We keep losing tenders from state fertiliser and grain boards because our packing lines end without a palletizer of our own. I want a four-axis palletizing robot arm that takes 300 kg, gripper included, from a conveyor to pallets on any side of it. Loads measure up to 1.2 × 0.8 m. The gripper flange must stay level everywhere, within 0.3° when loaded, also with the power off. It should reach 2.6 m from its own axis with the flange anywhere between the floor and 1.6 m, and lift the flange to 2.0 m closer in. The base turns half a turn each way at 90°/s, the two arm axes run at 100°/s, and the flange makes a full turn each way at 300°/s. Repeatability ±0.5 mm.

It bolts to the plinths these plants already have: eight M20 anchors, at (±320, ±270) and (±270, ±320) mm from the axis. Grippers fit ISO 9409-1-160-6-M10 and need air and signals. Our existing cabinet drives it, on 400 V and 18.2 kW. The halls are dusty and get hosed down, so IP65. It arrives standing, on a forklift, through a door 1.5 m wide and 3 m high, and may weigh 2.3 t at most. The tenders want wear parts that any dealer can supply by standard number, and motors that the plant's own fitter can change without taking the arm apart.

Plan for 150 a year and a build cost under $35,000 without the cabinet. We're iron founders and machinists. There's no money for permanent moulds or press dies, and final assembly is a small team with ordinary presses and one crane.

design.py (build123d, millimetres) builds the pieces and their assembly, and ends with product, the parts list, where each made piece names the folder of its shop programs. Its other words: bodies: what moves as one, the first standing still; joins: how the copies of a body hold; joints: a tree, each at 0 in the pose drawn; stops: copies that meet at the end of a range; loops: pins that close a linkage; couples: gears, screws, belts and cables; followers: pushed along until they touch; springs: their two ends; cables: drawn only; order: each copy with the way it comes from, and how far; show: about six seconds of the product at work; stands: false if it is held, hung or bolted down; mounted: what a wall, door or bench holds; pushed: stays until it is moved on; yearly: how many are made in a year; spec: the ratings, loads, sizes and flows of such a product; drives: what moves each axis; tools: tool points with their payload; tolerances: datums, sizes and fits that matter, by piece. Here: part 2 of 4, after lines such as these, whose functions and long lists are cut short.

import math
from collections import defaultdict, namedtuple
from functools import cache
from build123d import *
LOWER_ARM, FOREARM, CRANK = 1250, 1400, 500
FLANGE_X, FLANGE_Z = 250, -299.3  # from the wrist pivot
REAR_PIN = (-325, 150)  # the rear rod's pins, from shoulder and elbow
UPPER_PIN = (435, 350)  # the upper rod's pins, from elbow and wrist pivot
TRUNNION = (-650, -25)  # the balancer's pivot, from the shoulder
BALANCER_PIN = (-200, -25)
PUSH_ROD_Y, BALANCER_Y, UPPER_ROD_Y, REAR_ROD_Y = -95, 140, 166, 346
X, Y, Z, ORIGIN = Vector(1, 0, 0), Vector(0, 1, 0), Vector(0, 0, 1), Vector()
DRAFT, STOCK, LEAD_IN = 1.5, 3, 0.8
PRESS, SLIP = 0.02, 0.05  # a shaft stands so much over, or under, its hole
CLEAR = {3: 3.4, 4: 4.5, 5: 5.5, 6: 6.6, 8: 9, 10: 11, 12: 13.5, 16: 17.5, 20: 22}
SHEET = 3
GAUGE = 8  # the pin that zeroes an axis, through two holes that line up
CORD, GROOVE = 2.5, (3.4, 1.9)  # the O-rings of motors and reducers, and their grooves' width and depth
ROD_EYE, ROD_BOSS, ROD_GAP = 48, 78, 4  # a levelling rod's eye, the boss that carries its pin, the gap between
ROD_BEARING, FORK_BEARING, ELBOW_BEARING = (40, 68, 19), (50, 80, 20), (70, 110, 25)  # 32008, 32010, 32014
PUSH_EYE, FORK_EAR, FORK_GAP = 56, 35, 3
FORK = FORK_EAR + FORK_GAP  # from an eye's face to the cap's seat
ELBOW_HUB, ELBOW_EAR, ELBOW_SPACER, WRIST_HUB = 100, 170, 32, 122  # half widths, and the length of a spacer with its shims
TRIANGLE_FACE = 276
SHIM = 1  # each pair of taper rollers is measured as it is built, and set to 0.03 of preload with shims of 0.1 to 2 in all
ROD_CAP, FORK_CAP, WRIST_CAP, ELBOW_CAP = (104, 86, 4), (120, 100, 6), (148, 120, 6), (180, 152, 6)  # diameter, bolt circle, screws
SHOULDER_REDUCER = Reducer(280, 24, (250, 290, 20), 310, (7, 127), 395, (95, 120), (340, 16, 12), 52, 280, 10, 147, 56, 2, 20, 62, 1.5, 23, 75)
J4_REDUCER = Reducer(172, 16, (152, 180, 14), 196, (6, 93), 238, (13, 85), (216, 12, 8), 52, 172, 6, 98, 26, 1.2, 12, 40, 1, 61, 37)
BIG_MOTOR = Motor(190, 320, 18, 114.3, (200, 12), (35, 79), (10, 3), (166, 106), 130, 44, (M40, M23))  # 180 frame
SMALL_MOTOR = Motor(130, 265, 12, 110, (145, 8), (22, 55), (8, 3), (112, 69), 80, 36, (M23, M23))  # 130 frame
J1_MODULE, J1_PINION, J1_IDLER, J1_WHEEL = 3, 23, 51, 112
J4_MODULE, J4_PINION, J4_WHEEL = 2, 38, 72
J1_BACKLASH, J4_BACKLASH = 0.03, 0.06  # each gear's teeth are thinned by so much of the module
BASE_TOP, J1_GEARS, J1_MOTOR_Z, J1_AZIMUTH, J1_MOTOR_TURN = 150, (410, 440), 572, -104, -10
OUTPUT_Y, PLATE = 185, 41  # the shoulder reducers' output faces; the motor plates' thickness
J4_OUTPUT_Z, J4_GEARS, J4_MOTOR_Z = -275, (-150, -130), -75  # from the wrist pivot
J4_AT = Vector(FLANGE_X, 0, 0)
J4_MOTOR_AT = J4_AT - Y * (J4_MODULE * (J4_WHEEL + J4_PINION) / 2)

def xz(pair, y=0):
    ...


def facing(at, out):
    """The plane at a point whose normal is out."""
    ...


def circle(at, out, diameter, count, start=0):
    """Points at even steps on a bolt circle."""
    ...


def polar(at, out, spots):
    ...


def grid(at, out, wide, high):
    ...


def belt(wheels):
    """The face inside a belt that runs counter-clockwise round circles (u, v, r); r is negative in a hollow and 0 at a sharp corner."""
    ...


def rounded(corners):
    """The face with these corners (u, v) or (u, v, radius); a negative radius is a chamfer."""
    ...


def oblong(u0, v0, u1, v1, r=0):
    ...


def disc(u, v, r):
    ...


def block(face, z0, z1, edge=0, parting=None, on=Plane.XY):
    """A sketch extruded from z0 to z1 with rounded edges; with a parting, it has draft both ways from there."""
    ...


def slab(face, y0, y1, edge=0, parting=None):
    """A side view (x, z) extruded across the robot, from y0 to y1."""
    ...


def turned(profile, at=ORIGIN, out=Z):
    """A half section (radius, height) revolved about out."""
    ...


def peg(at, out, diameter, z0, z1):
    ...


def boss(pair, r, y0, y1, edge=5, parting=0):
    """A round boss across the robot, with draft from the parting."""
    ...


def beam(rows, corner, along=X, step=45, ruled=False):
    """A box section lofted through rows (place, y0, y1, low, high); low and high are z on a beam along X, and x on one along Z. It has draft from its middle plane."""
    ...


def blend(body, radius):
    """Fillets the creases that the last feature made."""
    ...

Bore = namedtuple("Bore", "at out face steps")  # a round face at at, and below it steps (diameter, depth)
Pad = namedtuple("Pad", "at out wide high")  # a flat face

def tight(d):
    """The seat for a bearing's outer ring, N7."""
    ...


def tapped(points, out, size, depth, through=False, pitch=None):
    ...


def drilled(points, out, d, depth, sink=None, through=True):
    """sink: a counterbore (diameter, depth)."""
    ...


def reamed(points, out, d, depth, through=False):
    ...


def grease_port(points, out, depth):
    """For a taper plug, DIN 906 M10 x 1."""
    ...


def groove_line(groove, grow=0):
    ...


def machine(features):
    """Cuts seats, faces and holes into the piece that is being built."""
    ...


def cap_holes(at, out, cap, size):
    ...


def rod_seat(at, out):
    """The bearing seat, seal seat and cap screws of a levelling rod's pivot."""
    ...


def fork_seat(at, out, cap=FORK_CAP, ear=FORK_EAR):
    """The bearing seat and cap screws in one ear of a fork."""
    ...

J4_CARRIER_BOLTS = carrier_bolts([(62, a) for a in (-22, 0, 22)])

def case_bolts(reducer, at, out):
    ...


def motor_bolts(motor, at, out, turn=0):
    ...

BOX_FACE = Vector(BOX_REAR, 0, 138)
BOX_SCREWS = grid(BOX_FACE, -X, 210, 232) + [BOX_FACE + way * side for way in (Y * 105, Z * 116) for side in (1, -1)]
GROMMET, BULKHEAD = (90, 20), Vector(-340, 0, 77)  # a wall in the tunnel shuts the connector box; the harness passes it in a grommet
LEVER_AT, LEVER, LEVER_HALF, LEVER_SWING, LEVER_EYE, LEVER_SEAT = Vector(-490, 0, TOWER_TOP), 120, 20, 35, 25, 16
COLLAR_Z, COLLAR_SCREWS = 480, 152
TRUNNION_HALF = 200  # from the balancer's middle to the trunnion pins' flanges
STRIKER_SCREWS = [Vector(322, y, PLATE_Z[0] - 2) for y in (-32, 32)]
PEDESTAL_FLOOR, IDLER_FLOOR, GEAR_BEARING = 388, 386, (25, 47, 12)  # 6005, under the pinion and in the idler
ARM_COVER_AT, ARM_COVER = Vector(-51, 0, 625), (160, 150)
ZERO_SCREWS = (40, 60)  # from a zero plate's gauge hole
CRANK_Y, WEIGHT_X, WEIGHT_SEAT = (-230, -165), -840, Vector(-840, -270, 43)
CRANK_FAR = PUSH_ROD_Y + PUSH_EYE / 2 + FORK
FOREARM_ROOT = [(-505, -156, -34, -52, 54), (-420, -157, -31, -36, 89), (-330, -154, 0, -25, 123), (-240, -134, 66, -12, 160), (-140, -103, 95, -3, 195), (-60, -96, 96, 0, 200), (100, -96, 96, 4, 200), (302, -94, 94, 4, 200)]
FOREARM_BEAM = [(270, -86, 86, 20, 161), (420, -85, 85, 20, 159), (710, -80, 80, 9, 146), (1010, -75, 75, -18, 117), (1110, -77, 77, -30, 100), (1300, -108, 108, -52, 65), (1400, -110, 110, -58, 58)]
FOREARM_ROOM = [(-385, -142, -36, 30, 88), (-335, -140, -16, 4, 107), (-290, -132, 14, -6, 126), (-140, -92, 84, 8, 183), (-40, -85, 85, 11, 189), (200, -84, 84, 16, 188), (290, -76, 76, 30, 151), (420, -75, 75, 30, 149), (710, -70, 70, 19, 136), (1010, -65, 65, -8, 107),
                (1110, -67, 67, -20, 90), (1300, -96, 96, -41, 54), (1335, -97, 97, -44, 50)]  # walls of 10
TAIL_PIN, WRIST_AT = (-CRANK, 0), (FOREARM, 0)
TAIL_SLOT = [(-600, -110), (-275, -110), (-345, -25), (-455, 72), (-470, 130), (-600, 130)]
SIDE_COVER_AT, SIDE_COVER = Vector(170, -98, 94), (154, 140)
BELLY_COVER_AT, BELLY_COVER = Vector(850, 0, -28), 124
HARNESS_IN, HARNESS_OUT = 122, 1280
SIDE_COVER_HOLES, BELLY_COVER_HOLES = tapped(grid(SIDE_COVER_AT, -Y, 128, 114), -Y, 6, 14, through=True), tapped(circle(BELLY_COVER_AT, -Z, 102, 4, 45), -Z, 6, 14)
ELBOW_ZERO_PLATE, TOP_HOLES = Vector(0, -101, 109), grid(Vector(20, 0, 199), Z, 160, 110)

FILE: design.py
FOREARM_CUTS = [
    Bore(Y * -ELBOW_HUB, -Y, 130, [(ELBOW_BEARING[0], ELBOW_HUB + 1)]),
    Bore(Y * ELBOW_HUB, Y, 130, [(ELBOW_BEARING[0], ELBOW_HUB + 1)]),
    *(cut for out in (-Y, Y) for cut in fork_seat(xz(TAIL_PIN, PUSH_ROD_Y) + out * (PUSH_EYE / 2 + FORK), out)),
    *(Bore(xz(WRIST_AT) + out * WRIST_HUB, out, 110, [(FORK_BEARING[0], 60)]) for out in (-Y, Y)),
    Pad(SIDE_COVER_AT, -Y, 176, 162),
    Bore(BELLY_COVER_AT, -Z, 140, []),
    SIDE_COVER_HOLES,
    BELLY_COVER_HOLES,
    tapped([ELBOW_ZERO_PLATE + Z * v for v in ZERO_SCREWS], -Y, 4, 10),
    tapped(TOP_HOLES, Z, 8, 15, through=True),
]


def lens(a, b, width, on):
    """A low rib that runs out at both ends, from a to b."""
    length = (b - a).length
    with BuildPart() as rib:
        revolve(Plane.XY * rounded([(0, 0), (0.15 * length, width / 2, 2 * length), (0.85 * length, width / 2, 2 * length), (length, 0)]), Axis.X)
    return rib.part.moved(Plane(a, x_dir=b - a, z_dir=on).location)


@cache
def forearm_skin():
    with BuildPart() as skin:
        add(beam(FOREARM_ROOT, 20))
        add(beam(FOREARM_BEAM, 16, step=60))
        add(slab(oblong(255, -10, 284, 190, 10), -100, 100, 6, 0))  # collar
        add(boss((0, 0), 82, -ELBOW_HUB + 2, ELBOW_HUB - 2, 8))
        add(boss((0, 0), 60, -ELBOW_HUB - STOCK, ELBOW_HUB + STOCK, 0))
        add(boss(WRIST_AT, 68, -114, 114, 8))
        add(boss(WRIST_AT, 50, -WRIST_HUB - STOCK, WRIST_HUB + STOCK, 0))
        add(boss(TAIL_PIN, 64, PUSH_ROD_Y - PUSH_EYE / 2 - FORK - STOCK, PUSH_ROD_Y + PUSH_EYE / 2 + FORK + STOCK, 4, PUSH_ROD_Y))
        add(slab(oblong(91, 22, 249, 166, 24), SIDE_COVER_AT.Y - STOCK, -80, 0, -80))
        add(slab(oblong(-24, 112, 62, 180, 8), ELBOW_ZERO_PLATE.Y, -90, 2, -90))  # the zero plate's pad
        add(turned([(0, -STOCK), (64, -STOCK, 2), (78, 34), (0, 34)], BELLY_COVER_AT))
        add(turned([(0, 0), (50, 0, 4), (58, 30), (0, 30)], Vector(1262, 0, -65)))
        add(slab(rounded([(890, -27), (1220, -49), (1220, -20), (890, 0)]), -18, 18, 6, 0))  # belly rib
        add(lens(Vector(560, 0, 151), Vector(1010, 0, 113), 22, Y))
        add([lens(Vector(960, y * 66, 46), Vector(1240, y * 85, 16), 24, Z) for y in (-1, 1)])
    return skin.part


@cache
def forearm_rooms():
    with BuildPart() as room:
        add(beam(FOREARM_ROOM, -6, step=80, ruled=True))
        add([slab(disc(0, 0, 54), -120, 120), slab(disc(*WRIST_AT, 50), -120, 120)], mode=Mode.SUBTRACT)
        add(slab(oblong(118, 48, 222, 140, 24), -140, -60))
        add([peg(Vector(x, 0, z0), Z, d, 0, z1 - z0) for x, d, z0, z1 in ((HARNESS_IN, 72, -50, 50), (440, 56, -30, 60), (BELLY_COVER_AT.X, 80, -75, 40), (1262, 66, -110, -10))])
        add(block(oblong(HARNESS_OUT - 45, -48, HARNESS_OUT + 45, 48, 36), 20, 120))
    return [room.part, slab(rounded(TAIL_SLOT), PUSH_ROD_Y - PUSH_EYE / 2 - FORK_GAP, PUSH_ROD_Y + PUSH_EYE / 2 + FORK_GAP),
            slab(disc(*TAIL_PIN, 36), -200, 10), slab(disc(0, 0, 31), -140, 140), slab(disc(*WRIST_AT, 21), -160, 160), slab(disc(*WRIST_AT, 28), -WRIST_HUB + 59, WRIST_HUB - 59)]


@cache
def forearm_casting():
    return forearm_skin().cut(*forearm_rooms())


def make_forearm():
    with BuildPart() as arm:
        add(forearm_casting())
        machine(FOREARM_CUTS)
    return arm.part


# ================================================================ push rod and levelling rods; origin on the lower or rear pin, in the rod's middle plane
def rod_cuts(ends, eye, r, bore):
    return [cut for end in ends for cut in (Bore(xz(end, -eye / 2), -Y, 2 * r + 10, [(bore, eye + 1)]), Bore(xz(end, eye / 2), Y, 2 * r + 10, []))]


def rod_casting(side, thick, edge, ends, eye, r, pads=()):
    with BuildPart() as casting:
        add(slab(side, -thick / 2, thick / 2, edge, 0))
        add([boss(end, r, -eye / 2 - STOCK, eye / 2 + STOCK, 4) for end in ends])
        blend(casting, 2.5)
        for face, high in pads:
            add(slab(face, -thick / 2 - high, thick / 2 + high, 1.5, 0))
    return casting.part


UPRIGHT, LEVEL = [(0, 0), (0, LOWER_ARM)], [(0, 0), (FOREARM, 0)]
PUSH_ROD_THICK, LIFTING_BOSS, ROD_MARK = 38, (-84, 1080), (-164, LOWER_ARM / 2)
PUSH_ROD_CUTS = rod_cuts(UPRIGHT, PUSH_EYE, 50, FORK_BEARING[0]) + [tapped([xz(LIFTING_BOSS, -PUSH_ROD_THICK / 2 - 3)], -Y, 12, 22)]
REAR_ROD_CUTS = rod_cuts(UPRIGHT, ROD_EYE, 44, 32)
UPPER_ROD_CUTS = rod_cuts(LEVEL, ROD_EYE, 44, 32)


@cache
def push_rod_casting():
    side = belt([(0, 0, 57), (57, 345, -132), (57, LOWER_ARM - 345, -132), (0, LOWER_ARM, 57), (29, LOWER_ARM - 325, 220), (29, 325, 220)])
    return rod_casting(side, PUSH_ROD_THICK, 8, UPRIGHT, PUSH_EYE, 50, [(disc(*LIFTING_BOSS, 22), 3), (disc(*ROD_MARK, 16), 2)])


@cache
def rear_rod_casting():
    side = belt([(0, 0, 30), (66, 190, -100), (66, LOWER_ARM - 190, -100), (0, LOWER_ARM, 30), (66, LOWER_ARM - 190, 158), (66, 190, 158)])
    return rod_casting(side, 42, 10, UPRIGHT, ROD_EYE, 44)


@cache
def upper_rod_casting():
    side = belt([(0, 0, 52), (230, -929, -900), (FOREARM - 230, -929, -900), (FOREARM, 0, 52), (FOREARM - 230, 929, -900), (230, 929, -900)])
    return rod_casting(side, 42, 9, LEVEL, ROD_EYE, 44, [(belt([(FOREARM - 215, -13, 6), (FOREARM - 105, 18, 6)]), 2)])


def make_push_rod():
    with BuildPart() as rod:
        add(push_rod_casting())
        machine(PUSH_ROD_CUTS)
    return rod.part


def make_rear_rod():
    with BuildPart() as rod:
        add(rear_rod_casting())
        machine(REAR_ROD_CUTS)
    return rod.part


def make_upper_rod():
    with BuildPart() as rod:
        add(upper_rod_casting())
        machine(UPPER_ROD_CUTS)
    return rod.part


# ================================================================ elbow triangle; origin on the elbow axis
TRIANGLE_WEB, TRIANGLE_PARTING = (246, 268), 262
TRIANGLE_REAR_Y = REAR_ROD_Y - ROD_EYE / 2 - ROD_GAP - ROD_BOSS
TRIANGLE_FRONT_Y = UPPER_ROD_Y + ROD_EYE / 2 + ROD_GAP + ROD_BOSS
TRIANGLE_CUTS = [
    Bore(Y * TRIANGLE_FACE, Y, 204, [(tight(ELBOW_BEARING[1]), TRIANGLE_FACE - ELBOW_HUB - 2 * ELBOW_SPACER - ELBOW_BEARING[2]), (100, TRIANGLE_FACE - ELBOW_EAR - 6)]),
    cap_holes(Y * TRIANGLE_FACE, Y, ELBOW_CAP, 8),
    *rod_seat(xz(REAR_PIN, TRIANGLE_REAR_Y), -Y),
    *rod_seat(xz(UPPER_PIN, TRIANGLE_FRONT_Y), Y),
]


@cache
def triangle_skin():
    side = belt([(0, 0, 70), (432, 338, 40), (-318, 140, 38)])
    with BuildPart() as skin:
        add(slab(side, TRIANGLE_WEB[0], TRIANGLE_WEB[1], 5, TRIANGLE_PARTING))
        for a, b in (((-240, 150), (360, 308)), ((75, 28), (370, 262))):  # ribs on the near side
            add(slab(belt([(*a, 15), (*b, 15)]), 214, TRIANGLE_WEB[0] + 6, 6, TRIANGLE_PARTING))
            blend(skin, 6)
        add(boss((0, 0), 94, 240, TRIANGLE_FACE + STOCK, 4, TRIANGLE_PARTING))
        add(boss((0, 0), 78, ELBOW_EAR + 4, 250, 6, TRIANGLE_PARTING))
        blend(skin, 6)
        add(boss(REAR_PIN, 57, TRIANGLE_REAR_Y - STOCK, TRIANGLE_REAR_Y + ROD_BOSS, 4, TRIANGLE_PARTING))
        blend(skin, 6)
        add(boss(UPPER_PIN, 57, TRIANGLE_FRONT_Y - ROD_BOSS, TRIANGLE_FRONT_Y + STOCK, 4, TRIANGLE_PARTING))
        blend(skin, 6)
    return skin.part


@cache
def triangle_rooms():
    return [slab(disc(0, 0, 46), 140, 315), slab(disc(*REAR_PIN, 24), 205, 350), slab(disc(*UPPER_PIN, 24), 160, 305)]


@cache
def triangle_casting():
    return triangle_skin().cut(*triangle_rooms())


def make_triangle():
    with BuildPart() as triangle:
        add(triangle_casting())
        machine(TRIANGLE_CUTS)
    return triangle.part


# ================================================================ wrist housing; origin on the wrist pivot
J4_CASE_Z = J4_OUTPUT_Z + J4_REDUCER.flange_z[1]
J4_BEARING_Z, J4_BEARING, WRIST_DECK = -126, (50, 65, 7), -104  # 61810
WRIST_EAR = WRIST_HUB + FORK
HORN_Y = UPPER_ROD_Y - ROD_EYE / 2 - ROD_GAP - ROD_BOSS
WRIST_NEAR = [(-55, -45), (0, -133, 25), (122, -186, 20), (250, -186), (250, -98), (115, -98, 95), (70, 15), (0, 30)]
WRIST_FAR = [(-55, -45), (0, -133, 25), (122, -186, 20), (384, -186, 8), (384, -3, 60), (455, 108, 60), (455, 240, 80), (485, 320), (385, 375), (335, 270, 90), (88, 72, 80), (0, 72)]
WRIST_POCKET = [(108, -150, 20), (356, -158, 16), (356, 8, 40), (420, 112, 40), (420, 255, 14), (352, 250, 30), (112, 56, 20)]
WRIST_FRONT = [(364, -150), (383, -150), (383, -3, 60), (454, 108, 60), (454, 300), (436, 300), (436, 113, 42), (364, 2, 78)]
WRIST_WEB = [(-14, -100, 6), (2, -131, 20), (122, -184), (160, -184), (160, -166), (126, -166), (14, -117, 8), (2, -92, 6)]
WRIST_PAD, WRIST_BOSSES, J4_OUTLET = Vector(141, 109, 10), [Vector(325, 105, z) for z in (85, 145)], J4_MOTOR_AT + Vector(0, -74, -112)
PAD_HOLES = [WRIST_PAD + Vector(x, 0, z) for x in (-20, 0, 20) for z in (-10, 10)]
J4_OUTLET_PORT = grease_port([J4_OUTLET], -Y, 30)
WRIST_CUTS = [
    Bore(J4_AT + Z * J4_CASE_Z, -Z, 252, [(J4_REDUCER.body, 10)]),
    Bore(J4_AT + Z * J4_BEARING_Z, -Z, 90, [(tight(J4_BEARING[1]), 7), (52, 24)]),
    Bore(J4_MOTOR_AT + Z * J4_MOTOR_Z, Z, 186, [(SMALL_MOTOR.spigot, 8)]),
    *(cut for out in (-Y, Y) for cut in fork_seat(out * WRIST_EAR, out, WRIST_CAP)),
    *rod_seat(xz(UPPER_PIN, HORN_Y), -Y),
    tapped(case_bolts(J4_REDUCER, J4_AT + Z * J4_CASE_Z, -Z), -Z, 8, 20),
    tapped([Vector(p.X, 127, p.Z) for p in PAD_HOLES], Y, 6, 18, through=True),
    tapped([Vector(p.X, 127, p.Z) for p in WRIST_BOSSES], Y, 8, 22, through=True),
    tapped(motor_bolts(SMALL_MOTOR, J4_MOTOR_AT + Z * J4_MOTOR_Z, Z), Z, 8, 16),
]


@cache
def wrist_casting():
    mx, my, _ = J4_MOTOR_AT
    with BuildPart() as casting:
        add(slab(rounded(WRIST_NEAR), -154, -128, 7))
        add(slab(rounded(WRIST_FAR), 115, 136, 6))
        add(slab(rounded(WRIST_POCKET), 127, 150, 4), mode=Mode.SUBTRACT)
        add(slab(rounded(WRIST_FRONT), -126, 125) & block(rounded([(-124, -160), (130, -160), (130, 310), (66, 310), (-124, -70, 60)]), 300, 500, on=Plane.YZ))
        add(slab(rounded(WRIST_WEB), -140, 125))
        add(slab(oblong(WRIST_PAD.X - 34, WRIST_PAD.Z - 24, WRIST_PAD.X + 34, WRIST_PAD.Z + 24, 12), WRIST_PAD.Y, 120, 2))
        add([slab(disc(p.X, p.Z, 20), p.Y, 120, 3) for p in WRIST_BOSSES])
        add([peg(Vector(450, 96, z), X, 22, 0, 10) for z in (140, 180)])  # pads on the front wall
        add(block(rounded([(140, -140), (300, -140, 40), (384, -110, 30), (384, 125, 8), (140, 125)]), J4_CASE_Z + 3, WRIST_DECK - 4, 3))
        add(block(disc(FLANGE_X, 0, 121), J4_CASE_Z - STOCK, J4_CASE_Z + 10))
        add(block(disc(FLANGE_X, 0, 42), WRIST_DECK - 10, WRIST_DECK, 2))
        add(block(disc(mx, my, 74), -178, J4_MOTOR_Z - 8, 7))
        add(block(oblong(mx - 67, my - 67, mx + 67, my + 67, 16), J4_MOTOR_Z - 24, J4_MOTOR_Z + STOCK, 2))
        add(slab(disc(0, 0, 82), 100, WRIST_EAR - FORK_EAR), mode=Mode.SUBTRACT)
        add([slab(disc(0, 0, 78), *sorted((side * (WRIST_EAR - FORK_EAR), side * (WRIST_EAR + STOCK))), 4) for side in (-1, 1)])
        blend(casting, 6)
        add(slab(disc(*UPPER_PIN, 66), HORN_Y + 3, HORN_Y + ROD_BOSS, 5))
        add(slab(disc(*UPPER_PIN, 58), HORN_Y - STOCK, HORN_Y + 10))
        add(turned([(0, -200), (94, -200), (94, -176, 4), (84, -168, 4), (84, -150), (22, -150), (22, -90), (0, -90)], J4_AT), mode=Mode.SUBTRACT)
        add(block(oblong(154, -104, 366, 106, 30), -158, -123, 6) - peg(J4_AT, Z, 86, J4_BEARING_Z - STOCK, -100), mode=Mode.SUBTRACT)  # the gears' room
        add(turned([(0, -160), (45, -160, 5), (45, -110), (51, -95), (51, -60), (0, -60)], J4_MOTOR_AT), mode=Mode.SUBTRACT)
        add([slab(disc(0, 0, 36), -200, 200), slab(disc(*UPPER_PIN, 24), 40, 160)], mode=Mode.SUBTRACT)
    return casting.part


def make_wrist_housing():
    with BuildPart() as housing:
        add(wrist_casting())
        machine([*WRIST_CUTS, J4_OUTLET_PORT])
    return housing.part


# ================================================================ balancer can; origin on the trunnions, the rod leaves along X
CAN_R, CAN_REAR, CAN_FRONT, CAN_MOUTH, CAN_HALF = 140, -302, 292, 236, 160
CAN_CUTS = [
    Bore(X * CAN_FRONT, X, 292, [(CAN_MOUTH, 42)]),
    Bore(X * CAN_REAR, -X, 140, []),
    *(Bore(out * CAN_HALF, out, 104, [(44, 25)]) for out in (-Y, Y)),
    Bore(Z * 146, Z, 50, []),
    tapped(circle(X * CAN_FRONT, X, 258, 8, 22.5), X, 10, 22),
    tapped(circle(X * CAN_REAR, -X, 100, 3, -90), -X, 12, 24, through=True),  # long screws in place of the cover's jack the piston out, to fit or draw the rod end's pin
    tapped([Z * 146], Z, 10, 17, through=True),
]


@cache
def can_skin():
    with BuildPart() as skin:
        add(turned([(0, CAN_REAR - STOCK), (64, CAN_REAR - STOCK), (68, CAN_REAR + 2), (CAN_R, CAN_REAR + 12, 22), (CAN_R, CAN_FRONT + 2), (0, CAN_FRONT + 7)], ORIGIN, X))
        add(boss((0, 0), 48, -CAN_HALF - STOCK, CAN_HALF + STOCK, 2))
        blend(skin, 10)
        add(turned([(0, 120), (22, 120), (19, 146 + STOCK), (0, 146 + STOCK)]))
        blend(skin, 10)
        add(turned([(130, -14), (CAN_R + 5, -8, 4), (CAN_R + 5, 8, 4), (130, 14)], ORIGIN, X))  # rib between the trunnions
    return skin.part


@cache
def can_rooms():
    return [turned([(0, CAN_REAR - 60), (36, CAN_REAR - 60), (36, CAN_REAR + 24), (129, CAN_REAR + 24, 12), (129, 240), (114, 258), (114, CAN_FRONT + 80), (0, CAN_FRONT + 80)], ORIGIN, X)]


@cache
def can_casting():
    return can_skin().cut(*can_rooms())


def make_balancer_can():
    with BuildPart() as can:
        add(can_casting())
        machine(CAN_CUTS)
    return can.part


# ================================================================ turned pieces: half sections (radius, height, chamfer) about Z
def section(*corners):
    """A half section with its chamfers drawn out."""
    points = []
    for before, here, after in zip(corners[-1:] + corners[:-1], corners, corners[1:] + corners[:1]):
        p = Vector(here[:2])
        points += [p + (Vector(q[:2]) - p).normalized() * here[2] for q in (before, after)] if len(here) > 2 else [p]
    return [(round(p.X, 4), round(p.Y, 4)) for p in points]


def sleeve(bore, outside, length, edge=0.8):
    return section((bore / 2, 0, edge), (outside / 2, 0, edge), (outside / 2, length, edge), (bore / 2, length, edge))


def pin(diameter, length):
    return section((0, 0), (diameter / 2, 0, 1.5), (diameter / 2, length, 1.5), (0, length))


def cap_section(cap, seat, spigot, inside, thick, crown=()):
    """A bearing cap; its spigot centres it and bears on the outer ring's shims. crown: the raised middle."""
    r = seat / 2 - SLIP
    return section((0, inside[1]), (inside[0] / 2, inside[1]), (inside[0] / 2, -spigot), (r, -spigot, 0.6), (r, 0), (cap[0] / 2, 0, 0.5), (cap[0] / 2, thick, 1.5), *(crown or [(0, thick)]))


def cap_cuts(cap, size, thick):
    return [drilled(circle(Z * thick, Z, cap[1], cap[2], 180 / cap[2]), Z, CLEAR[size], thick)]


def lathe_piece(profile, cuts=(), groove=None):
    """groove: its root diameter, from and to."""
    with BuildPart() as piece:
        revolve(Plane.XZ * rounded(profile), Axis.Z)
        if groove:
            root, z0, z1 = groove
            revolve(Plane.XZ * oblong(root / 2, z0, root / 2 + 5, z1), Axis.Z, mode=Mode.SUBTRACT)
        machine(cuts)
    return piece.part


CAP_THICK, ELBOW_CAP_THICK, WRIST_CROWN, ELBOW_CROWN = 8, 10, 18, 25
ROD_CAP_SECTION = cap_section(ROD_CAP, ROD_BEARING[1], 5 - SHIM, (60, 0), CAP_THICK)
ROD_CAP_CUTS = cap_cuts(ROD_CAP, 6, CAP_THICK) + [tapped([Z * CAP_THICK], Z, 6, CAP_THICK, through=True)]
FORK_CAP_SECTION = cap_section(FORK_CAP, FORK_BEARING[1], 4, (71, 0), CAP_THICK)
FORK_CAP_CUTS = cap_cuts(FORK_CAP, 6, CAP_THICK) + [tapped([Z * CAP_THICK], Z, 6, CAP_THICK, through=True)]
WRIST_CAP_SECTION = cap_section(WRIST_CAP, FORK_BEARING[1], 4, (71, 8), CAP_THICK, [(48, CAP_THICK), (45, WRIST_CROWN, 1.5), (0, WRIST_CROWN)])
WRIST_CAP_CUTS = cap_cuts(WRIST_CAP, 6, CAP_THICK) + [tapped([Z * WRIST_CROWN], Z, 6, WRIST_CROWN - 8, through=True)]
ELBOW_CAP_SECTION = cap_section(ELBOW_CAP, ELBOW_BEARING[1], 5, (98, 17), ELBOW_CAP_THICK, [(63, ELBOW_CAP_THICK), (59, ELBOW_CROWN, 2), (0, ELBOW_CROWN)])
ELBOW_CAP_CUTS = cap_cuts(ELBOW_CAP, 8, ELBOW_CAP_THICK) + [tapped([Z * ELBOW_CROWN], Z, 6, ELBOW_CROWN - 17, through=True)]


def make_rod_cap():
    return lathe_piece(ROD_CAP_SECTION, ROD_CAP_CUTS)


def make_fork_cap():
    return lathe_piece(FORK_CAP_SECTION, FORK_CAP_CUTS)


def make_wrist_cap():
    return lathe_piece(WRIST_CAP_SECTION, WRIST_CAP_CUTS)


def make_elbow_cap():
    return lathe_piece(ELBOW_CAP_SECTION, ELBOW_CAP_CUTS)


# Pins, shafts and spacers. A rod pin's origin is on its cap's seat.
ROD_PIN_END, JOURNAL = -(ROD_BOSS + ROD_GAP + ROD_EYE - 2), (ROD_BEARING[0] + PRESS) / 2
ROD_PIN_SECTION = section((0, ROD_PIN_END), (16 + PRESS / 2, ROD_PIN_END, 1), (16 + PRESS / 2, -ROD_BOSS - ROD_GAP), (JOURNAL, -ROD_BOSS - ROD_GAP, 1), (JOURNAL, -45), (24, -45, 0.5), (24, -24, 0.5),
                          (JOURNAL, -24), (JOURNAL, -6, 1), (0, -6))
ROD_PIN_CUTS = [tapped([Z * ROD_PIN_END], -Z, 12, 31)]
ROD_WASHER_SECTION = sleeve(CLEAR[12], 48, 6)
FORK_BACK = 4 + SHIM + FORK_BEARING[2]  # from the cap's seat to the bearing's back
FORK_SPACER = FORK - FORK_BACK
CRANK_NEAR = CRANK_Y[0] - 2
CRANK_SPACER = PUSH_ROD_Y - PUSH_EYE / 2 - CRANK_NEAR - FORK_BACK
FORK_SPACER_SECTION, CRANK_SPACER_SECTION = (sleeve(FORK_BEARING[0] + 0.2, 62, length) for length in (FORK_SPACER, CRANK_SPACER))
TAIL_PIN_SECTION, CRANK_PIN_SECTION, WRIST_SHAFT_SECTION = (pin(FORK_BEARING[0] + PRESS, span - 10) for span in (PUSH_EYE + 2 * FORK, CRANK_FAR - CRANK_NEAR, 2 * WRIST_EAR))
ELBOW_ENDS = (-(ELBOW_HUB + ELBOW_SPACER + ELBOW_BEARING[2]), TRIANGLE_FACE - 5)
ELBOW_SHAFT = ELBOW_ENDS[1] - ELBOW_ENDS[0] - 4
ELBOW_SHAFT_SECTION = pin(ELBOW_BEARING[0] + PRESS, ELBOW_SHAFT)
ELBOW_SHAFT_CUTS = [tapped(circle(at, out, 42, 3, 90), out, 10, 18) for at, out in ((ORIGIN, -Z), (Z * ELBOW_SHAFT, Z))]
ELBOW_SPACER_SECTION = sleeve(ELBOW_BEARING[0] + 0.2, 80, ELBOW_SPACER - SHIM)
END_PLATE_SECTION = section((0, 0), (42, 0, 0.8), (42, 10, 0.8), (0, 10))
END_PLATE_CUTS = [drilled(circle(Z * 10, Z, 42, 3, 90), Z, CLEAR[10], 10)]
SUPPORT_SHAFT_SECTION = section((0, -18), (65 - SLIP / 2, -18, 1), (65 - SLIP / 2, 0, 1), (35, 0), (35, 3), (30 + PRESS / 2, 3), (30 + PRESS / 2, 29, 1.5), (0, 29))
SUPPORT_SHAFT_CUTS = [drilled(circle(ORIGIN, Z, 102, 6), Z, CLEAR[10], 18, (18, 11))]


def make_rod_pin():
    return lathe_piece(ROD_PIN_SECTION, ROD_PIN_CUTS)


def make_rod_washer():
    return lathe_piece(ROD_WASHER_SECTION)


def make_fork_spacer():
    return lathe_piece(FORK_SPACER_SECTION)


def make_crank_spacer():
    return lathe_piece(CRANK_SPACER_SECTION)


def make_tail_pin():
    return lathe_piece(TAIL_PIN_SECTION)


def make_crank_pin():
    return lathe_piece(CRANK_PIN_SECTION)


def make_wrist_shaft():
    return lathe_piece(WRIST_SHAFT_SECTION)


def make_elbow_shaft():
    return lathe_piece(ELBOW_SHAFT_SECTION, ELBOW_SHAFT_CUTS)


def make_elbow_spacer():
    return lathe_piece(ELBOW_SPACER_SECTION)


def make_end_plate():
    return lathe_piece(END_PLATE_SECTION, END_PLATE_CUTS)


def make_support_shaft():
    return lathe_piece(SUPPORT_SHAFT_SECTION, SUPPORT_SHAFT_CUTS)


# A shoulder motor's plate; origin on the reducer's flange. The bore is the 180 frame's spigot.
PLATE_RIM = 20
MOTOR_PLATE_SECTION = section((BIG_MOTOR.spigot / 2, 11, 0.5), (132, 11), (134, 8), (SHOULDER_REDUCER.body / 2, 8), (SHOULDER_REDUCER.body / 2, 0, 1), (185, 0, 1), (185, PLATE_RIM, 2), (142, PLATE_RIM), (132, PLATE, 1.5),
                              (BIG_MOTOR.spigot / 2, PLATE, 0.5))
GREASE_PORTS = circle(Z * PLATE, Z, 232, 2, 90)
MOTOR_PLATE_CUTS = [drilled(case_bolts(SHOULDER_REDUCER, Z * PLATE_RIM, Z), Z, CLEAR[12], PLATE_RIM), tapped(motor_bolts(BIG_MOTOR, Z * PLATE, Z), Z, 12, 20), grease_port(GREASE_PORTS, Z, PLATE - 11)]

# ISO 9409-1-160-6-M10
FLANGE_THICK = J4_OUTPUT_Z - FLANGE_Z
TOOL_FLANGE_SECTION = section((17, 8, 1), (50, 8), (50, 0, 1), (100, 0, 1), (100, 8), (108, 10), (108, FLANGE_THICK + 4, 1), (J4_REDUCER.head / 2, FLANGE_THICK + 4, 0.6), (J4_REDUCER.head / 2, FLANGE_THICK), (17, FLANGE_THICK, 1))
FLANGE_SCREWS, J4_ZERO = polar(ORIGIN, Z, J4_CARRIER_BOLTS), Vector(0, -108, 19)
TOOL_FLANGE_CUTS = [drilled(FLANGE_SCREWS, -Z, CLEAR[10], FLANGE_THICK, (17, 11)), tapped(circle(ORIGIN, -Z, 160, 6, 30), -Z, 10, 16), reamed([X * 80], -Z, 10, 12), reamed([J4_ZERO], -Y, GAUGE, 10)]


def make_motor_plate():
    return lathe_piece(MOTOR_PLATE_SECTION, MOTOR_PLATE_CUTS)


def make_tool_flange():
    return lathe_piece(TOOL_FLANGE_SECTION, TOOL_FLANGE_CUTS)


# The cable tubes keep the grease in
COLLAR_FLANGE = 5  # the collar holds the harness's upper grommet

COLLAR_SECTION = section((53, 0, 0.8), (86, 0, 0.5), (86, COLLAR_FLANGE, 1), (58, COLLAR_FLANGE), (58, 38, 1), (GROMMET[0] / 2, 38, 1.5), (GROMMET[0] / 2, 16, 0.8), (53, 16))
COLLAR_CUTS = [drilled(circle(Z * COLLAR_FLANGE, Z, COLLAR_SCREWS, 4, 45), Z, CLEAR[6], COLLAR_FLANGE)]
J1_TUBE_SECTION = section((45, 0, 1.5), (54, 0, 0.5), (54, 6, 0.5), (50 + PRESS / 2, 6), (50 + PRESS / 2, 340, 1.5), (45, 340, 1.5))
J4_TUBE_SECTION = section((16, 0, 1), (23, 0, 0.5), (23, 4, 0.5), (20 + PRESS / 2, 4), (20 + PRESS / 2, 178, 1), (16, 178, 1))


def make_harness_collar():
    return lathe_piece(COLLAR_SECTION, COLLAR_CUTS)


def make_j1_cable_tube():
    return lathe_piece(J1_TUBE_SECTION)


def make_j4_cable_tube():
    return lathe_piece(J4_TUBE_SECTION)


# Under the pedestal: the idler's pin, and the cap in which the pinion's bearing floats, with 1 to spare below it, since the motor locates the pinion. Origins on their seats, Z outward.
PEDESTAL_CAP_SECTION = section((0, 7), (20.5, 7), (20.5, -4), (GEAR_BEARING[1] / 2, -4), (GEAR_BEARING[1] / 2, -16.5, 0.6), (42 - SLIP / 2, -16.5, 1), (42 - SLIP / 2, 0), (54, 0, 0.5), (54, 12, 1.5), (0, 12))
PEDESTAL_CAP_CUTS = [drilled(circle(Z * 12, Z, 96, 6, 30), Z, CLEAR[5], 12)]
PEDESTAL_CAP_GROOVE, IDLER_PIN_GROOVE = (81, -8.65, -6), (35, -8.65, -6)  # for O-rings of 2
IDLER_SEAT = IDLER_FLOOR - J1_GEARS[0]
IDLER_JOURNAL = GEAR_BEARING[0] - 0.01  # g6: the idler's inner rings stand still, and the pin slides through both by hand
IDLER_PIN_SECTION = section((0, IDLER_SEAT - 44), (IDLER_JOURNAL / 2, IDLER_SEAT - 44, 1), (IDLER_JOURNAL / 2, IDLER_SEAT), (16, IDLER_SEAT), (16, -17), (18.99, -17, 1), (18.99, 0), (30, 0, 0.5), (30, 8, 1), (0, 8))
IDLER_PIN_CUTS = [drilled(circle(Z * 8, Z, 50, 2), Z, CLEAR[5], 8)]
LEVER_THICK, PIVOT_TOP = 25, 32
LEVER_PIVOT_SECTION = section((CLEAR[12] / 2, -LEVER_SEAT, 0.5), ((LEVER_EYE - SLIP) / 2, -LEVER_SEAT, 0.8), ((LEVER_EYE - SLIP) / 2, LEVER_THICK + 1), (20, LEVER_THICK + 1, 0.5), (20, PIVOT_TOP, 1), (CLEAR[12] / 2, PIVOT_TOP, 0.5))


def make_pedestal_cap():
    return lathe_piece(PEDESTAL_CAP_SECTION, PEDESTAL_CAP_CUTS, PEDESTAL_CAP_GROOVE)


def make_idler_pin():
    return lathe_piece(IDLER_PIN_SECTION, IDLER_PIN_CUTS, IDLER_PIN_GROOVE)


def make_lever_pivot():
    return lathe_piece(LEVER_PIVOT_SECTION)


# The balancer's inside; heights run along its rod, from the trunnions.
LID_THICK, PISTON_AT, ROD_END_AT, BALANCER_ROD = 22, -255, BALANCER_PIN[0] - TRUNNION[0], 45
Spring = namedtuple("Spring", "wire outer coils free seat fitted")
OUTER_SPRING = Spring(24, 228, 9, 640, PISTON_AT, CAN_FRONT - 10 - PISTON_AT)
INNER_SPRING = Spring(18, 168, 12, 625, PISTON_AT + 8, CAN_FRONT - 26 - PISTON_AT)
# Piston, springs and lid are closed in a press. The stop nut locks the rod end, and meets the lid's nose before the piston meets the can: the lid comes off with the springs still captive.
ROD_TIP, STOP_NUT, ROD_BUSH, WIPER = ROD_END_AT - 70, (64, 12), (50, 30), (53, 7)
LID_BACK, LID_NOSE = -48, ROD_TIP - 3 - CAN_FRONT
LID_SECTION = section((ROD_BUSH[0] / 2, LID_BACK, 1), (40, LID_BACK, 1), (42, -26), (65, -26, 1), (65, -18), (89, -18, 1), (89, -10), (CAN_MOUTH / 2 - SLIP, -10, 1), (CAN_MOUTH / 2 - SLIP, 0), (CAN_R, 0, 1), (CAN_R, LID_THICK, 2),
                      (42, LID_THICK), (36, LID_NOSE, 1), (WIPER[0] / 2, LID_NOSE, 0.5), (WIPER[0] / 2, LID_NOSE - WIPER[1]), (ROD_BUSH[0] / 2, LID_NOSE - WIPER[1], 0.5))
LID_CUTS = [drilled(circle(Z * LID_THICK, Z, 258, 8, 22.5), Z, CLEAR[10], LID_THICK)]
PISTON_SECTION = section((11, -18, 1), (116, -18, 2), (116, 0, 1), (89, 0), (89, 8, 1), (65, 8), (65, 16, 1), (BALANCER_ROD / 2, 16, 1), (BALANCER_ROD / 2, 4), (11, 4, 1))
BALANCER_ROD_LENGTH = ROD_TIP - PISTON_AT - 4
BALANCER_ROD_SECTION = pin(BALANCER_ROD - SLIP, BALANCER_ROD_LENGTH)
BALANCER_ROD_CUTS = [tapped([ORIGIN], -Z, 20, 43), tapped([Z * BALANCER_ROD_LENGTH], Z, 24, 30, pitch=2)]
TOMMY_HOLE = drilled([Vector(BALANCER_ROD / 2, 0, 80)], X, 10, BALANCER_ROD)  # a bar holds the rod here while its ends are tightened
STOP_NUT_SECTION = pin(*STOP_NUT)
STOP_NUT_CUTS = [tapped([Z * STOP_NUT[1]], Z, 24, STOP_NUT[1], through=True, pitch=2), drilled(circle(Z * STOP_NUT[1], Z, 46, 4, 45), Z, 6, STOP_NUT[1])]
BALANCER_PIN_SECTION = section((0, -5), (18, -5, 1), (18, 0, 0.5), (12.5 + PRESS / 2, 0), (12.5 + PRESS / 2, 82, 1), (0, 82))
BALANCER_PIN_GROOVE = (23.9, 77, 78.3)  # DIN 471
TRUNNION_REACH = TRUNNION_HALF - CAN_HALF - 2.3
TRUNNION_PIN_SECTION = section((0, -TRUNNION_REACH - 25), (19.97, -TRUNNION_REACH - 25, 1.5), (19.97, -TRUNNION_REACH), (25 - SLIP / 2, -TRUNNION_REACH, 0.6), (25 - SLIP / 2, 0), (56, 0, 0.5), (56, 10, 1.5), (33, 10), (31, 14), (0, 14))
TRUNNION_PIN_CUTS = [drilled(circle(Z * 10, Z, 88, 6), Z, CLEAR[8], 10, (14, 8))]


def make_balancer_lid():
    return lathe_piece(LID_SECTION, LID_CUTS)


def make_balancer_piston():
    return lathe_piece(PISTON_SECTION)


def make_balancer_rod():
    return lathe_piece(BALANCER_ROD_SECTION, [*BALANCER_ROD_CUTS, TOMMY_HOLE])


def make_stop_nut():
    return lathe_piece(STOP_NUT_SECTION, STOP_NUT_CUTS)


def make_balancer_pin():
    return lathe_piece(BALANCER_PIN_SECTION, groove=BALANCER_PIN_GROOVE)


def make_trunnion_pin():
    return lathe_piece(TRUNNION_PIN_SECTION, TRUNNION_PIN_CUTS)


def coil(spring):
    with BuildPart() as tube:
        with BuildSketch():
            Circle(spring.outer / 2)
            Circle(spring.outer / 2 - spring.wire, mode=Mode.SUBTRACT)
        extrude(amount=spring.fitted)
    return tube.part


def make_outer_spring():
    return coil(OUTER_SPRING)


def make_inner_spring():
    return coil(INNER_SPRING)


# ================================================================ spur gears; a tooth points along X
Gear = namedtuple("Gear", "module teeth backlash z0 z1 section keyway relief", defaults=(None, None))  # keyway: width, reach from the axis, from, to (DIN 6885); relief: diameter, from, to


def tip(module, teeth):
    return module * (teeth + 2) / 2


def tooth_gaps(gear):
    """The pieces of metal that the hob takes away, one for each gap."""
    pitch, alpha, m = gear.module * gear.teeth / 2, math.radians(20), gear.module
    base, root, outside = pitch * math.cos(alpha), pitch - 1.25 * m, pitch + 1.1 * m
    involute = lambda a: math.tan(a) - a
    half = lambda r: math.pi / gear.teeth - (math.pi / 2 - gear.backlash) / gear.teeth - involute(alpha) + involute(math.acos(min(base / r, 1)))
    radii = [root + (outside - root) * k / 6 for k in range(7)]
    left, right = ([Vector(r * math.cos(half(r)), side * r * math.sin(half(r)), gear.z0 - 0.5) for r in radii] for side in (1, -1))
    gap = Face(Wire([Edge.make_spline(right), Edge.make_line(right[-1], left[-1]), Edge.make_spline(left[::-1]), Edge.make_line(left[0], right[0])]))
    gap = Solid.extrude(gap, Z * (gear.z1 - gear.z0 + 1))
    return [gap.moved(Rot(0, 0, 360 * (k + 0.5) / gear.teeth)) for k in range(gear.teeth)]


def spur_gear(gear):
    with BuildPart() as wheel:
        revolve(Plane.XZ * rounded(gear.section), Axis.Z)
        if gear.keyway:
            wide, reach, z0, z1 = gear.keyway
            extrude(Pos(0, 0, z0) * oblong(0, -wide / 2, reach, wide / 2), z1 - z0, dir=Z, mode=Mode.SUBTRACT)
        if gear.relief:
            add(peg(ORIGIN, Z, *gear.relief), mode=Mode.SUBTRACT)
        add(tooth_gaps(gear), mode=Mode.SUBTRACT)
    return wheel.part


# A pinion's origin is on its motor's flange; the others' on their lower face.
P1, P4, J1_FACE, J4_FACE = J1_GEARS[1] + 3 - J1_MOTOR_Z, J4_GEARS[1] + 2 - J4_MOTOR_Z, J1_GEARS[1] - J1_GEARS[0], J4_GEARS[1] - J4_GEARS[0]
J1_PINION_END, J1_PINION_NOSE = P1 - J1_FACE - 20, 30  # below the idler the teeth are coned down to this radius, which leads them into mesh
J1_PINION_GEAR = Gear(J1_MODULE, J1_PINION, J1_BACKLASH, P1 - J1_FACE - 6, P1, section(
    (5.5, J1_PINION_END), (12.5 + PRESS / 4, J1_PINION_END, 0.8), (12.5 + PRESS / 4, J1_PINION_END + 12), (15, J1_PINION_END + 12), (15, P1 - J1_FACE - 6), (J1_PINION_NOSE, P1 - J1_FACE - 6), (tip(J1_MODULE, J1_PINION), P1 - J1_FACE - 3),
    (tip(J1_MODULE, J1_PINION), P1, 0.5), (28, P1), (28, -8, 1), (17.5, -8, 0.8), (17.5, -BIG_MOTOR.shaft[1]), (5.5, -BIG_MOTOR.shaft[1])), (10, 20.8, -60, -8), (43, -70, -60))
IDLER_BORE = tight(GEAR_BEARING[1]) / 2  # a rib between its two bearings holds the idler up
J1_IDLER_GEAR = Gear(J1_MODULE, J1_IDLER, J1_BACKLASH, 0, J1_FACE, section(
    (IDLER_BORE, 0, 0.6), (tip(J1_MODULE, J1_IDLER), 0, 0.6), (tip(J1_MODULE, J1_IDLER), J1_FACE, 0.6), (IDLER_BORE, J1_FACE, 0.6),
    (IDLER_BORE, J1_FACE - GEAR_BEARING[2]), (21, J1_FACE - GEAR_BEARING[2]), (21, GEAR_BEARING[2]), (IDLER_BORE, GEAR_BEARING[2])))
J1_WHEEL_GEAR = Gear(J1_MODULE, J1_WHEEL, J1_BACKLASH, 0, J1_FACE, section(
    (65, 12, 1), (146, 12), (150, 0), (tip(J1_MODULE, J1_WHEEL), 0, 0.5), (tip(J1_MODULE, J1_WHEEL), J1_FACE, 0.5), (65, J1_FACE, 1)), (18, 69.4, 12, J1_FACE))
J4_PINION_GEAR = Gear(J4_MODULE, J4_PINION, J4_BACKLASH, P4 - J4_FACE - 4, P4, section(
    (6, P4 - J4_FACE - 4), (tip(J4_MODULE, J4_PINION), P4 - J4_FACE - 4, 0.5), (tip(J4_MODULE, J4_PINION), P4, 0.5), (20, P4), (20, -6, 1), (11, -6, 0.6),
    (11, -SMALL_MOTOR.shaft[1]), (3.3, -SMALL_MOTOR.shaft[1]), (3.3, -68), (6, -68)), (8, 14.3, -38, -6), (29.6, -46, -38))
J4_WHEEL_GEAR = Gear(J4_MODULE, J4_WHEEL, J4_BACKLASH, 0, J4_FACE, sleeve(56, 2 * tip(J4_MODULE, J4_WHEEL), J4_FACE, 0.6), (10, 31.3, 0, J4_FACE))


def make_j1_pinion():
    return spur_gear(J1_PINION_GEAR)


def make_j1_idler():
    return spur_gear(J1_IDLER_GEAR)


def make_j1_wheel():
    return spur_gear(J1_WHEEL_GEAR)


def make_j4_pinion():
    return spur_gear(J4_PINION_GEAR)


def make_j4_wheel():
    return spur_gear(J4_WHEEL_GEAR)


# ================================================================ flat pieces, cut by laser
Flat = namedtuple("Flat", "corners thick holes windows")  # holes (u, v, diameter); windows: more corners


def frame(wide, high, r, u=0, v=0):
    return [(u + a * wide / 2, v + b * high / 2, r) for a, b in ((1, -1), (1, 1), (-1, 1), (-1, -1))]


def spots(points, diameter):
    return [(p.X, p.Y, diameter) for p in points]


def flat_piece(flat):
    with BuildPart() as piece:
        extrude(rounded(flat.corners) if isinstance(flat.corners, list) else disc(0, 0, flat.corners / 2), flat.thick, dir=Z)
        for opening in [disc(u, v, d / 2) for u, v, d in flat.holes] + [rounded(w) for w in flat.windows]:
            extrude(opening, flat.thick, dir=Z, mode=Mode.SUBTRACT)
    return piece.part


# On the connector plate u runs along y, and v downward.
SOCKETS, SOCKET_SCREWS, SOCKET_WINDOW = [Vector(62, 28), Vector(8, 28)], (32, 130), (35, 108)  # size 24B bulkhead housings
BUTTONS = [Vector(58 - 22 * k, -80) for k in range(4)]
GUARD_POSTS = [BUTTONS[0] + X * 15, BUTTONS[-1] - X * 15]
AIR_INLET, EARTH_STUD = Vector(62, -56), Vector(8, -56)
BOARDS, BOARD, BOARD_HOLES, STANDOFF = [Vector(-56, -48), Vector(-56, 48)], (58, 90, 1.6), (50, 82), 12
BOX_OUTLINE, BOX_HOLES = frame(236, 258, 10), spots([facing(BOX_FACE, -X).to_local_coords(p) for p in BOX_SCREWS], CLEAR[6])
CONNECTOR_PLATE = Flat(BOX_OUTLINE, SHEET, [
    *BOX_HOLES, *spots(GUARD_POSTS, CLEAR[3]), *spots(BUTTONS, 7.2), *spots([AIR_INLET], 16.2), *spots([EARTH_STUD], CLEAR[6]),
    *spots([p for at in BOARDS for p in grid(at, Z, *BOARD_HOLES)], CLEAR[3])], [frame(*SOCKET_WINDOW, 2, at.X, at.Y) for at in SOCKETS])
CONNECTOR_PLATE_CUTS = [tapped([p + Z * SHEET for at in SOCKETS for p in grid(at, Z, *SOCKET_SCREWS)], Z, 4, SHEET, through=True)]
BOX_GASKET_FLAT, GASKET_GAP = Flat(BOX_OUTLINE, 3, BOX_HOLES, [frame(186, 204, 14, 0, 5)]), 2  # closed-cell EPDM, squeezed by a third
BUTTON_GUARD_FLAT = Flat(frame(106, 22, 4, *tuple(sum(GUARD_POSTS, ORIGIN) / 2)[:2]), SHEET, spots(BUTTONS, 14) + spots(GUARD_POSTS, CLEAR[3]), [])  # only a fingertip reaches a brake button
ARM_CLIP, SIDE_CLIP, BELLY_CLIP = Vector(-8, 0), Vector(25, -25), Vector(0, 12)  # each cover carries a clip for the harness
ARM_COVER_FLAT = Flat(frame(*ARM_COVER, 16), SHEET, spots([*grid(ORIGIN, Z, 136, 126), ARM_CLIP], CLEAR[6]), [])
SIDE_COVER_FLAT = Flat(frame(*SIDE_COVER, 22), SHEET, spots([*grid(ORIGIN, Z, 128, 114), SIDE_CLIP], CLEAR[6]), [])
BELLY_COVER_FLAT = Flat(BELLY_COVER, SHEET, spots([*circle(ORIGIN, Z, 102, 4, 45), BELLY_CLIP], CLEAR[6]), [])
CAN_COVER_FLAT = Flat([(p.X, p.Y, 18) for p in circle(ORIGIN, Z, 172, 3, -90)], SHEET, spots(circle(ORIGIN, Z, 100, 3, -90), CLEAR[12]), [])
ZERO_PLATE_FLAT = Flat([(0, -11, 1), (10, -4, 2), (10, 70, 2), (-10, 70, 2), (-10, -4, 2)], SHEET, spots([Y * v for v in ZERO_SCREWS], CLEAR[4]), [])  # set on its axis's zero at the works
ZERO_PLATE_CUTS = [reamed([Z * SHEET], Z, GAUGE, SHEET, through=True)]
STRIKER_THICK = 25
STRIKER_FLAT = Flat([(298, -54, 10), (346, -54, 10), (366, -20, 20), (420, -20, 4), (420, 20, 4), (366, 20, 20), (346, 54, 10), (298, 54, 10)], STRIKER_THICK, [], [])
STRIKER_CUTS = [drilled([Vector(p.X, p.Y, STRIKER_THICK) for p in STRIKER_SCREWS], Z, CLEAR[16], STRIKER_THICK)]
LEVER_FLAT = Flat([(-26, -26, 24), (16, -26, 20), (30, -LEVER_HALF, 10), (LEVER, -LEVER_HALF, 19), (LEVER, LEVER_HALF, 19), (30, LEVER_HALF, 10), (16, 26, 20), (-26, 26, 24)], LEVER_THICK, [], [])
LEVER_CUTS = [reamed([Z * LEVER_THICK], Z, LEVER_EYE, LEVER_THICK, through=True)]


def drilled_flat(flat, cuts):
    with BuildPart() as piece:
        add(flat_piece(flat))
        machine(cuts)
    return piece.part


def make_connector_plate():
    return drilled_flat(CONNECTOR_PLATE, CONNECTOR_PLATE_CUTS)


def make_box_gasket():
    return flat_piece(BOX_GASKET_FLAT)


def make_button_guard():
    return flat_piece(BUTTON_GUARD_FLAT)


def make_zero_plate():
    return drilled_flat(ZERO_PLATE_FLAT, ZERO_PLATE_CUTS)


def make_arm_cover():
    return flat_piece(ARM_COVER_FLAT)


def make_side_cover():
    return flat_piece(SIDE_COVER_FLAT)


def make_belly_cover():
    return flat_piece(BELLY_COVER_FLAT)


def make_balancer_cover():
    return flat_piece(CAN_COVER_FLAT)


def make_striker():
    return drilled_flat(STRIKER_FLAT, STRIKER_CUTS)


def make_stop_lever():
    return drilled_flat(LEVER_FLAT, LEVER_CUTS)


# A length of angle on the wrist's pad holds the gripper's air and signal outlets, over the J4 tube through which its lines go down
ANGLE, BRACKET_CORNER = (60, 5, 70), WRIST_PAD + X * 31  # legs, wall, length
OUTLETS = [Vector(0, 38, z) for z in (-16, 16)]
BRACKET_CUTS = [drilled([Vector(BRACKET_CORNER.X - p.X, ANGLE[1], p.Z - WRIST_PAD.Z) for p in PAD_HOLES[:2]], Y, CLEAR[6], ANGLE[1]), drilled(OUTLETS, -X, 16.5, ANGLE[1])]


def make_outlet_bracket():
    leg, wall, length = ANGLE
    with BuildPart() as bracket:
        extrude(rounded([(0, 0), (leg, 0), (leg, wall), (wall, wall), (wall, leg), (0, leg)]), length / 2, dir=Z, both=True)
        machine(BRACKET_CUTS)
    return bracket.part


# The plugs on both boards, and where the buttons' wires are soldered in
SUPPLY_PLUG, BRAKE_PLUG, BATTERY_PLUG, WIRE_PITCH = Vector(-8, 37), Vector(0, -37), Vector(0, 37), 4.6
BUTTON_PADS = [Vector(18, 21 - 13 * k) for k in range(4)]
CELLS, HOLDER_PEG = [Vector(-11, -6), Vector(11, -6)], Vector(6, 23.2)  # two AA holders, each on two pegs
BOARD_FLAT = Flat(frame(*BOARD[:2], 0), BOARD[2], spots(grid(ORIGIN, Z, *BOARD_HOLES), 3.2), [])


def make_battery_board():
    return flat_piece(BOARD_FLAT._replace(holes=BOARD_FLAT.holes + spots([at + side * HOLDER_PEG for at in CELLS for side in (1, -1)], 2.6)))


def make_brake_board():
    return flat_piece(BOARD_FLAT)


# ================================================================ bought parts
HEAD = {3: (5.5, 2.5), 4: (7, 3), 5: (8.5, 4), 6: (10, 5), 8: (13, 6), 10: (16, 8), 12: (18, 10), 16: (24, 14), 20: (30, 17)}  # ISO 4762: head, key


def hexagon(across, z0, z1):
    return block(rounded([(p.X, p.Y) for p in circle(ORIGIN, Z, across / math.cos(math.pi / 6), 6)]), z0, z1)


def cap_screw(size, length):
    head, key = HEAD[size]
    with BuildPart() as screw:
        add(turned(section((0, -length), (size / 2, -length, min(0.6, 0.12 * size)), (size / 2, 0), (head / 2, 0), (head / 2, size, size / 10), (0, size))))
        add(hexagon(key, 0.45 * size, size), mode=Mode.SUBTRACT)
    return screw.part


def set_screw(size, length):
    with BuildPart() as screw:
        add(turned(section((0, -length), (size / 2, -length, 0.6), (size / 2, 0), (0, 0))))
        add(hexagon(size / 2, -0.39 * length, 0), mode=Mode.SUBTRACT)
    return screw.part


def dowel(diameter, length):
    r = (diameter + PRESS / 2) / 2  # m6
    return lathe_piece(section((0, 0), (r, 0, diameter / 10), (r, length, diameter / 10), (0, length)))


def nut(size, across, high):
    with BuildPart() as body:
        add(hexagon(across, 0, high))
        add(peg(ORIGIN, Z, size, 0, high), mode=Mode.SUBTRACT)
    return body.part


def taper_cone(d, outside, wide):
    """Inner ring, rollers and cage of a taper roller bearing; the ring's back is at z = 0."""
    r, s = d / 2, (outside - d) / 2
    track = lambda z: outside / 2 - s * (0.17 + 0.19 * (z / wide - 0.22) / 0.78) - 0.06
    return lathe_piece(section((r, 0, 1), (r + 0.45 * s, 0), (r + 0.45 * s, 0.14 * wide), (track(0.24 * wide), 0.24 * wide), (track(0.9 * wide), 0.9 * wide), (r + 0.22 * s, 0.84 * wide), (r + 0.22 * s, wide), (r, wide, 0.5)))


def taper_cup(d, outside, wide):
    r, s = outside / 2, (outside - d) / 2
    return lathe_piece(section((r - 0.17 * s, 0.22 * wide), (r, 0.22 * wide, 0.5), (r, wide, 1), (r - 0.36 * s, wide)))


def ball_inner(d, outside, wide):
    """Inner ring and balls of a sealed radial bearing."""
    r, s, edge = d / 2, (outside - d) / 2, min(1, wide / 12)
    with BuildPart() as ring:
        add(turned(section((r, 0, edge), (r + 0.3 * s, 0), (r + 0.3 * s, wide), (r, wide, edge))))
        add(Solid.make_torus(r + s / 2, 0.3 * s, Plane((0, 0, wide / 2))))
    return ring.part


def ball_outer(d, outside, wide):
    r, s, edge = outside / 2, (outside - d) / 2, min(1, wide / 12)
    with BuildPart() as ring:
        add(turned(section((r - 0.3 * s, 0), (r, 0, edge), (r, wide, edge), (r - 0.3 * s, wide))))
        add(Solid.make_torus(r - s / 2, 0.3 * s + 0.05, Plane((0, 0, wide / 2))), mode=Mode.SUBTRACT)
    return ring.part


def roller_inner(d, outside, wide):
    """Inner ring and rollers of a bearing that is free along its axis."""
    r, s = d / 2, (outside - d) / 2
    return lathe_piece(section((r, 0, 1), (r + 0.25 * s, 0), (r + 0.25 * s, 4), (r + 0.75 * s - 0.03, 4, 1), (r + 0.75 * s - 0.03, wide - 4, 1), (r + 0.25 * s, wide - 4), (r + 0.25 * s, wide), (r, wide, 1)))


def roller_outer(d, outside, wide):
    return lathe_piece(sleeve(outside - 0.25 * (outside - d), outside, wide, 1))


def shim(bore, outside):
    """A pack of DIN 988 shim rings."""
    return lathe_piece([(bore / 2 + 0.1, 0), (outside / 2 - 0.1, 0), (outside / 2 - 0.1, SHIM), (bore / 2 + 0.1, SHIM)])


def o_ring(bore, cord, z=0):
    with BuildPart() as ring:
        add(Solid.make_torus((bore + cord) / 2, cord / 2, Plane((0, 0, z))))
    return ring.part


def face_groove(bore):
    """The groove for an O-ring in a face at z = 0."""
    return turned([(bore / 2 + CORD / 2 + u * GROOVE[0] / 2, z) for u, z in ((-1, -1), (1, -1), (1, GROOVE[1]), (-1, GROOVE[1]))])


def face_ring(bore):
    return o_ring(bore, CORD, GROOVE[1] - CORD / 2)


def window_ring(groove, cord):
    """An O-ring as it lies in its groove round a window."""
    line = groove_line(groove).outer_wire().moved(Pos(0, 0, cord / 2 - groove.depth))
    with BuildPart() as ring:
        sweep(Plane(line @ 0, z_dir=line % 0) * disc(0, 0, cord / 2), line)
    return ring.part


def whole_bearing(d, outside, wide, z):
    """A bearing inside a bought unit: both rings and the ball track."""
    s = (outside - d) / 2
    with BuildPart() as bearing:
        add([turned(sleeve(a, b, wide, 0.4), Z * z) for a, b in ((d + 0.1, d + 0.6 * s), (outside - 0.6 * s, outside))])
        add(Solid.make_torus(d / 2 + s / 2, 0.3 * s, Plane((0, 0, z + wide / 2))))
    return bearing.part


def lip_seal(d, outside, wide, z=0):
    """A radial shaft seal to DIN 3760."""
    r, rim = d / 2, outside / 2 + PRESS
    return lathe_piece([(u, z + v) for u, v in [(r + 1, 0), (rim, 0), (rim, wide), (rim - 1.4, wide), (rim - 1.4, 1.6), (r + 2.4, 1.6), (r + 2, 0.85 * wide), (r + 0.6, 0.85 * wide), (r, 0.7 * wide), (r, 0.5 * wide)]])


def with_key(shape, d, wide, high, z0, z1):
    """A shaft with its parallel key, DIN 6885."""
    with BuildPart() as shaft:
        add(shape)
        add(block(oblong(d / 2 - 3, -wide / 2 + 0.02, d / 2 + high, wide / 2 - 0.02), z0, z1))
    return shaft.part


# ---------------------------------------------------------------- servo motors, inside; origin on the flange, the shaft points to -Z
def motor_rooms(m):
    """Where the front bearing, stator, rear bearing, brake and encoder begin."""
    stator = m.flange + 36
    rear = stator + m.stack + 26
    return 2, stator, rear, rear + 18, rear + 24 + m.brake


def motor_sockets(m):
    """The power socket and the signal socket."""
    return [Vector(0, -m.frame / 2, m.length - back) for back in (92, 52)]


def motor_ring(m):
    """The bore of the O-ring round the spigot."""
    return round(m.spigot) + 6
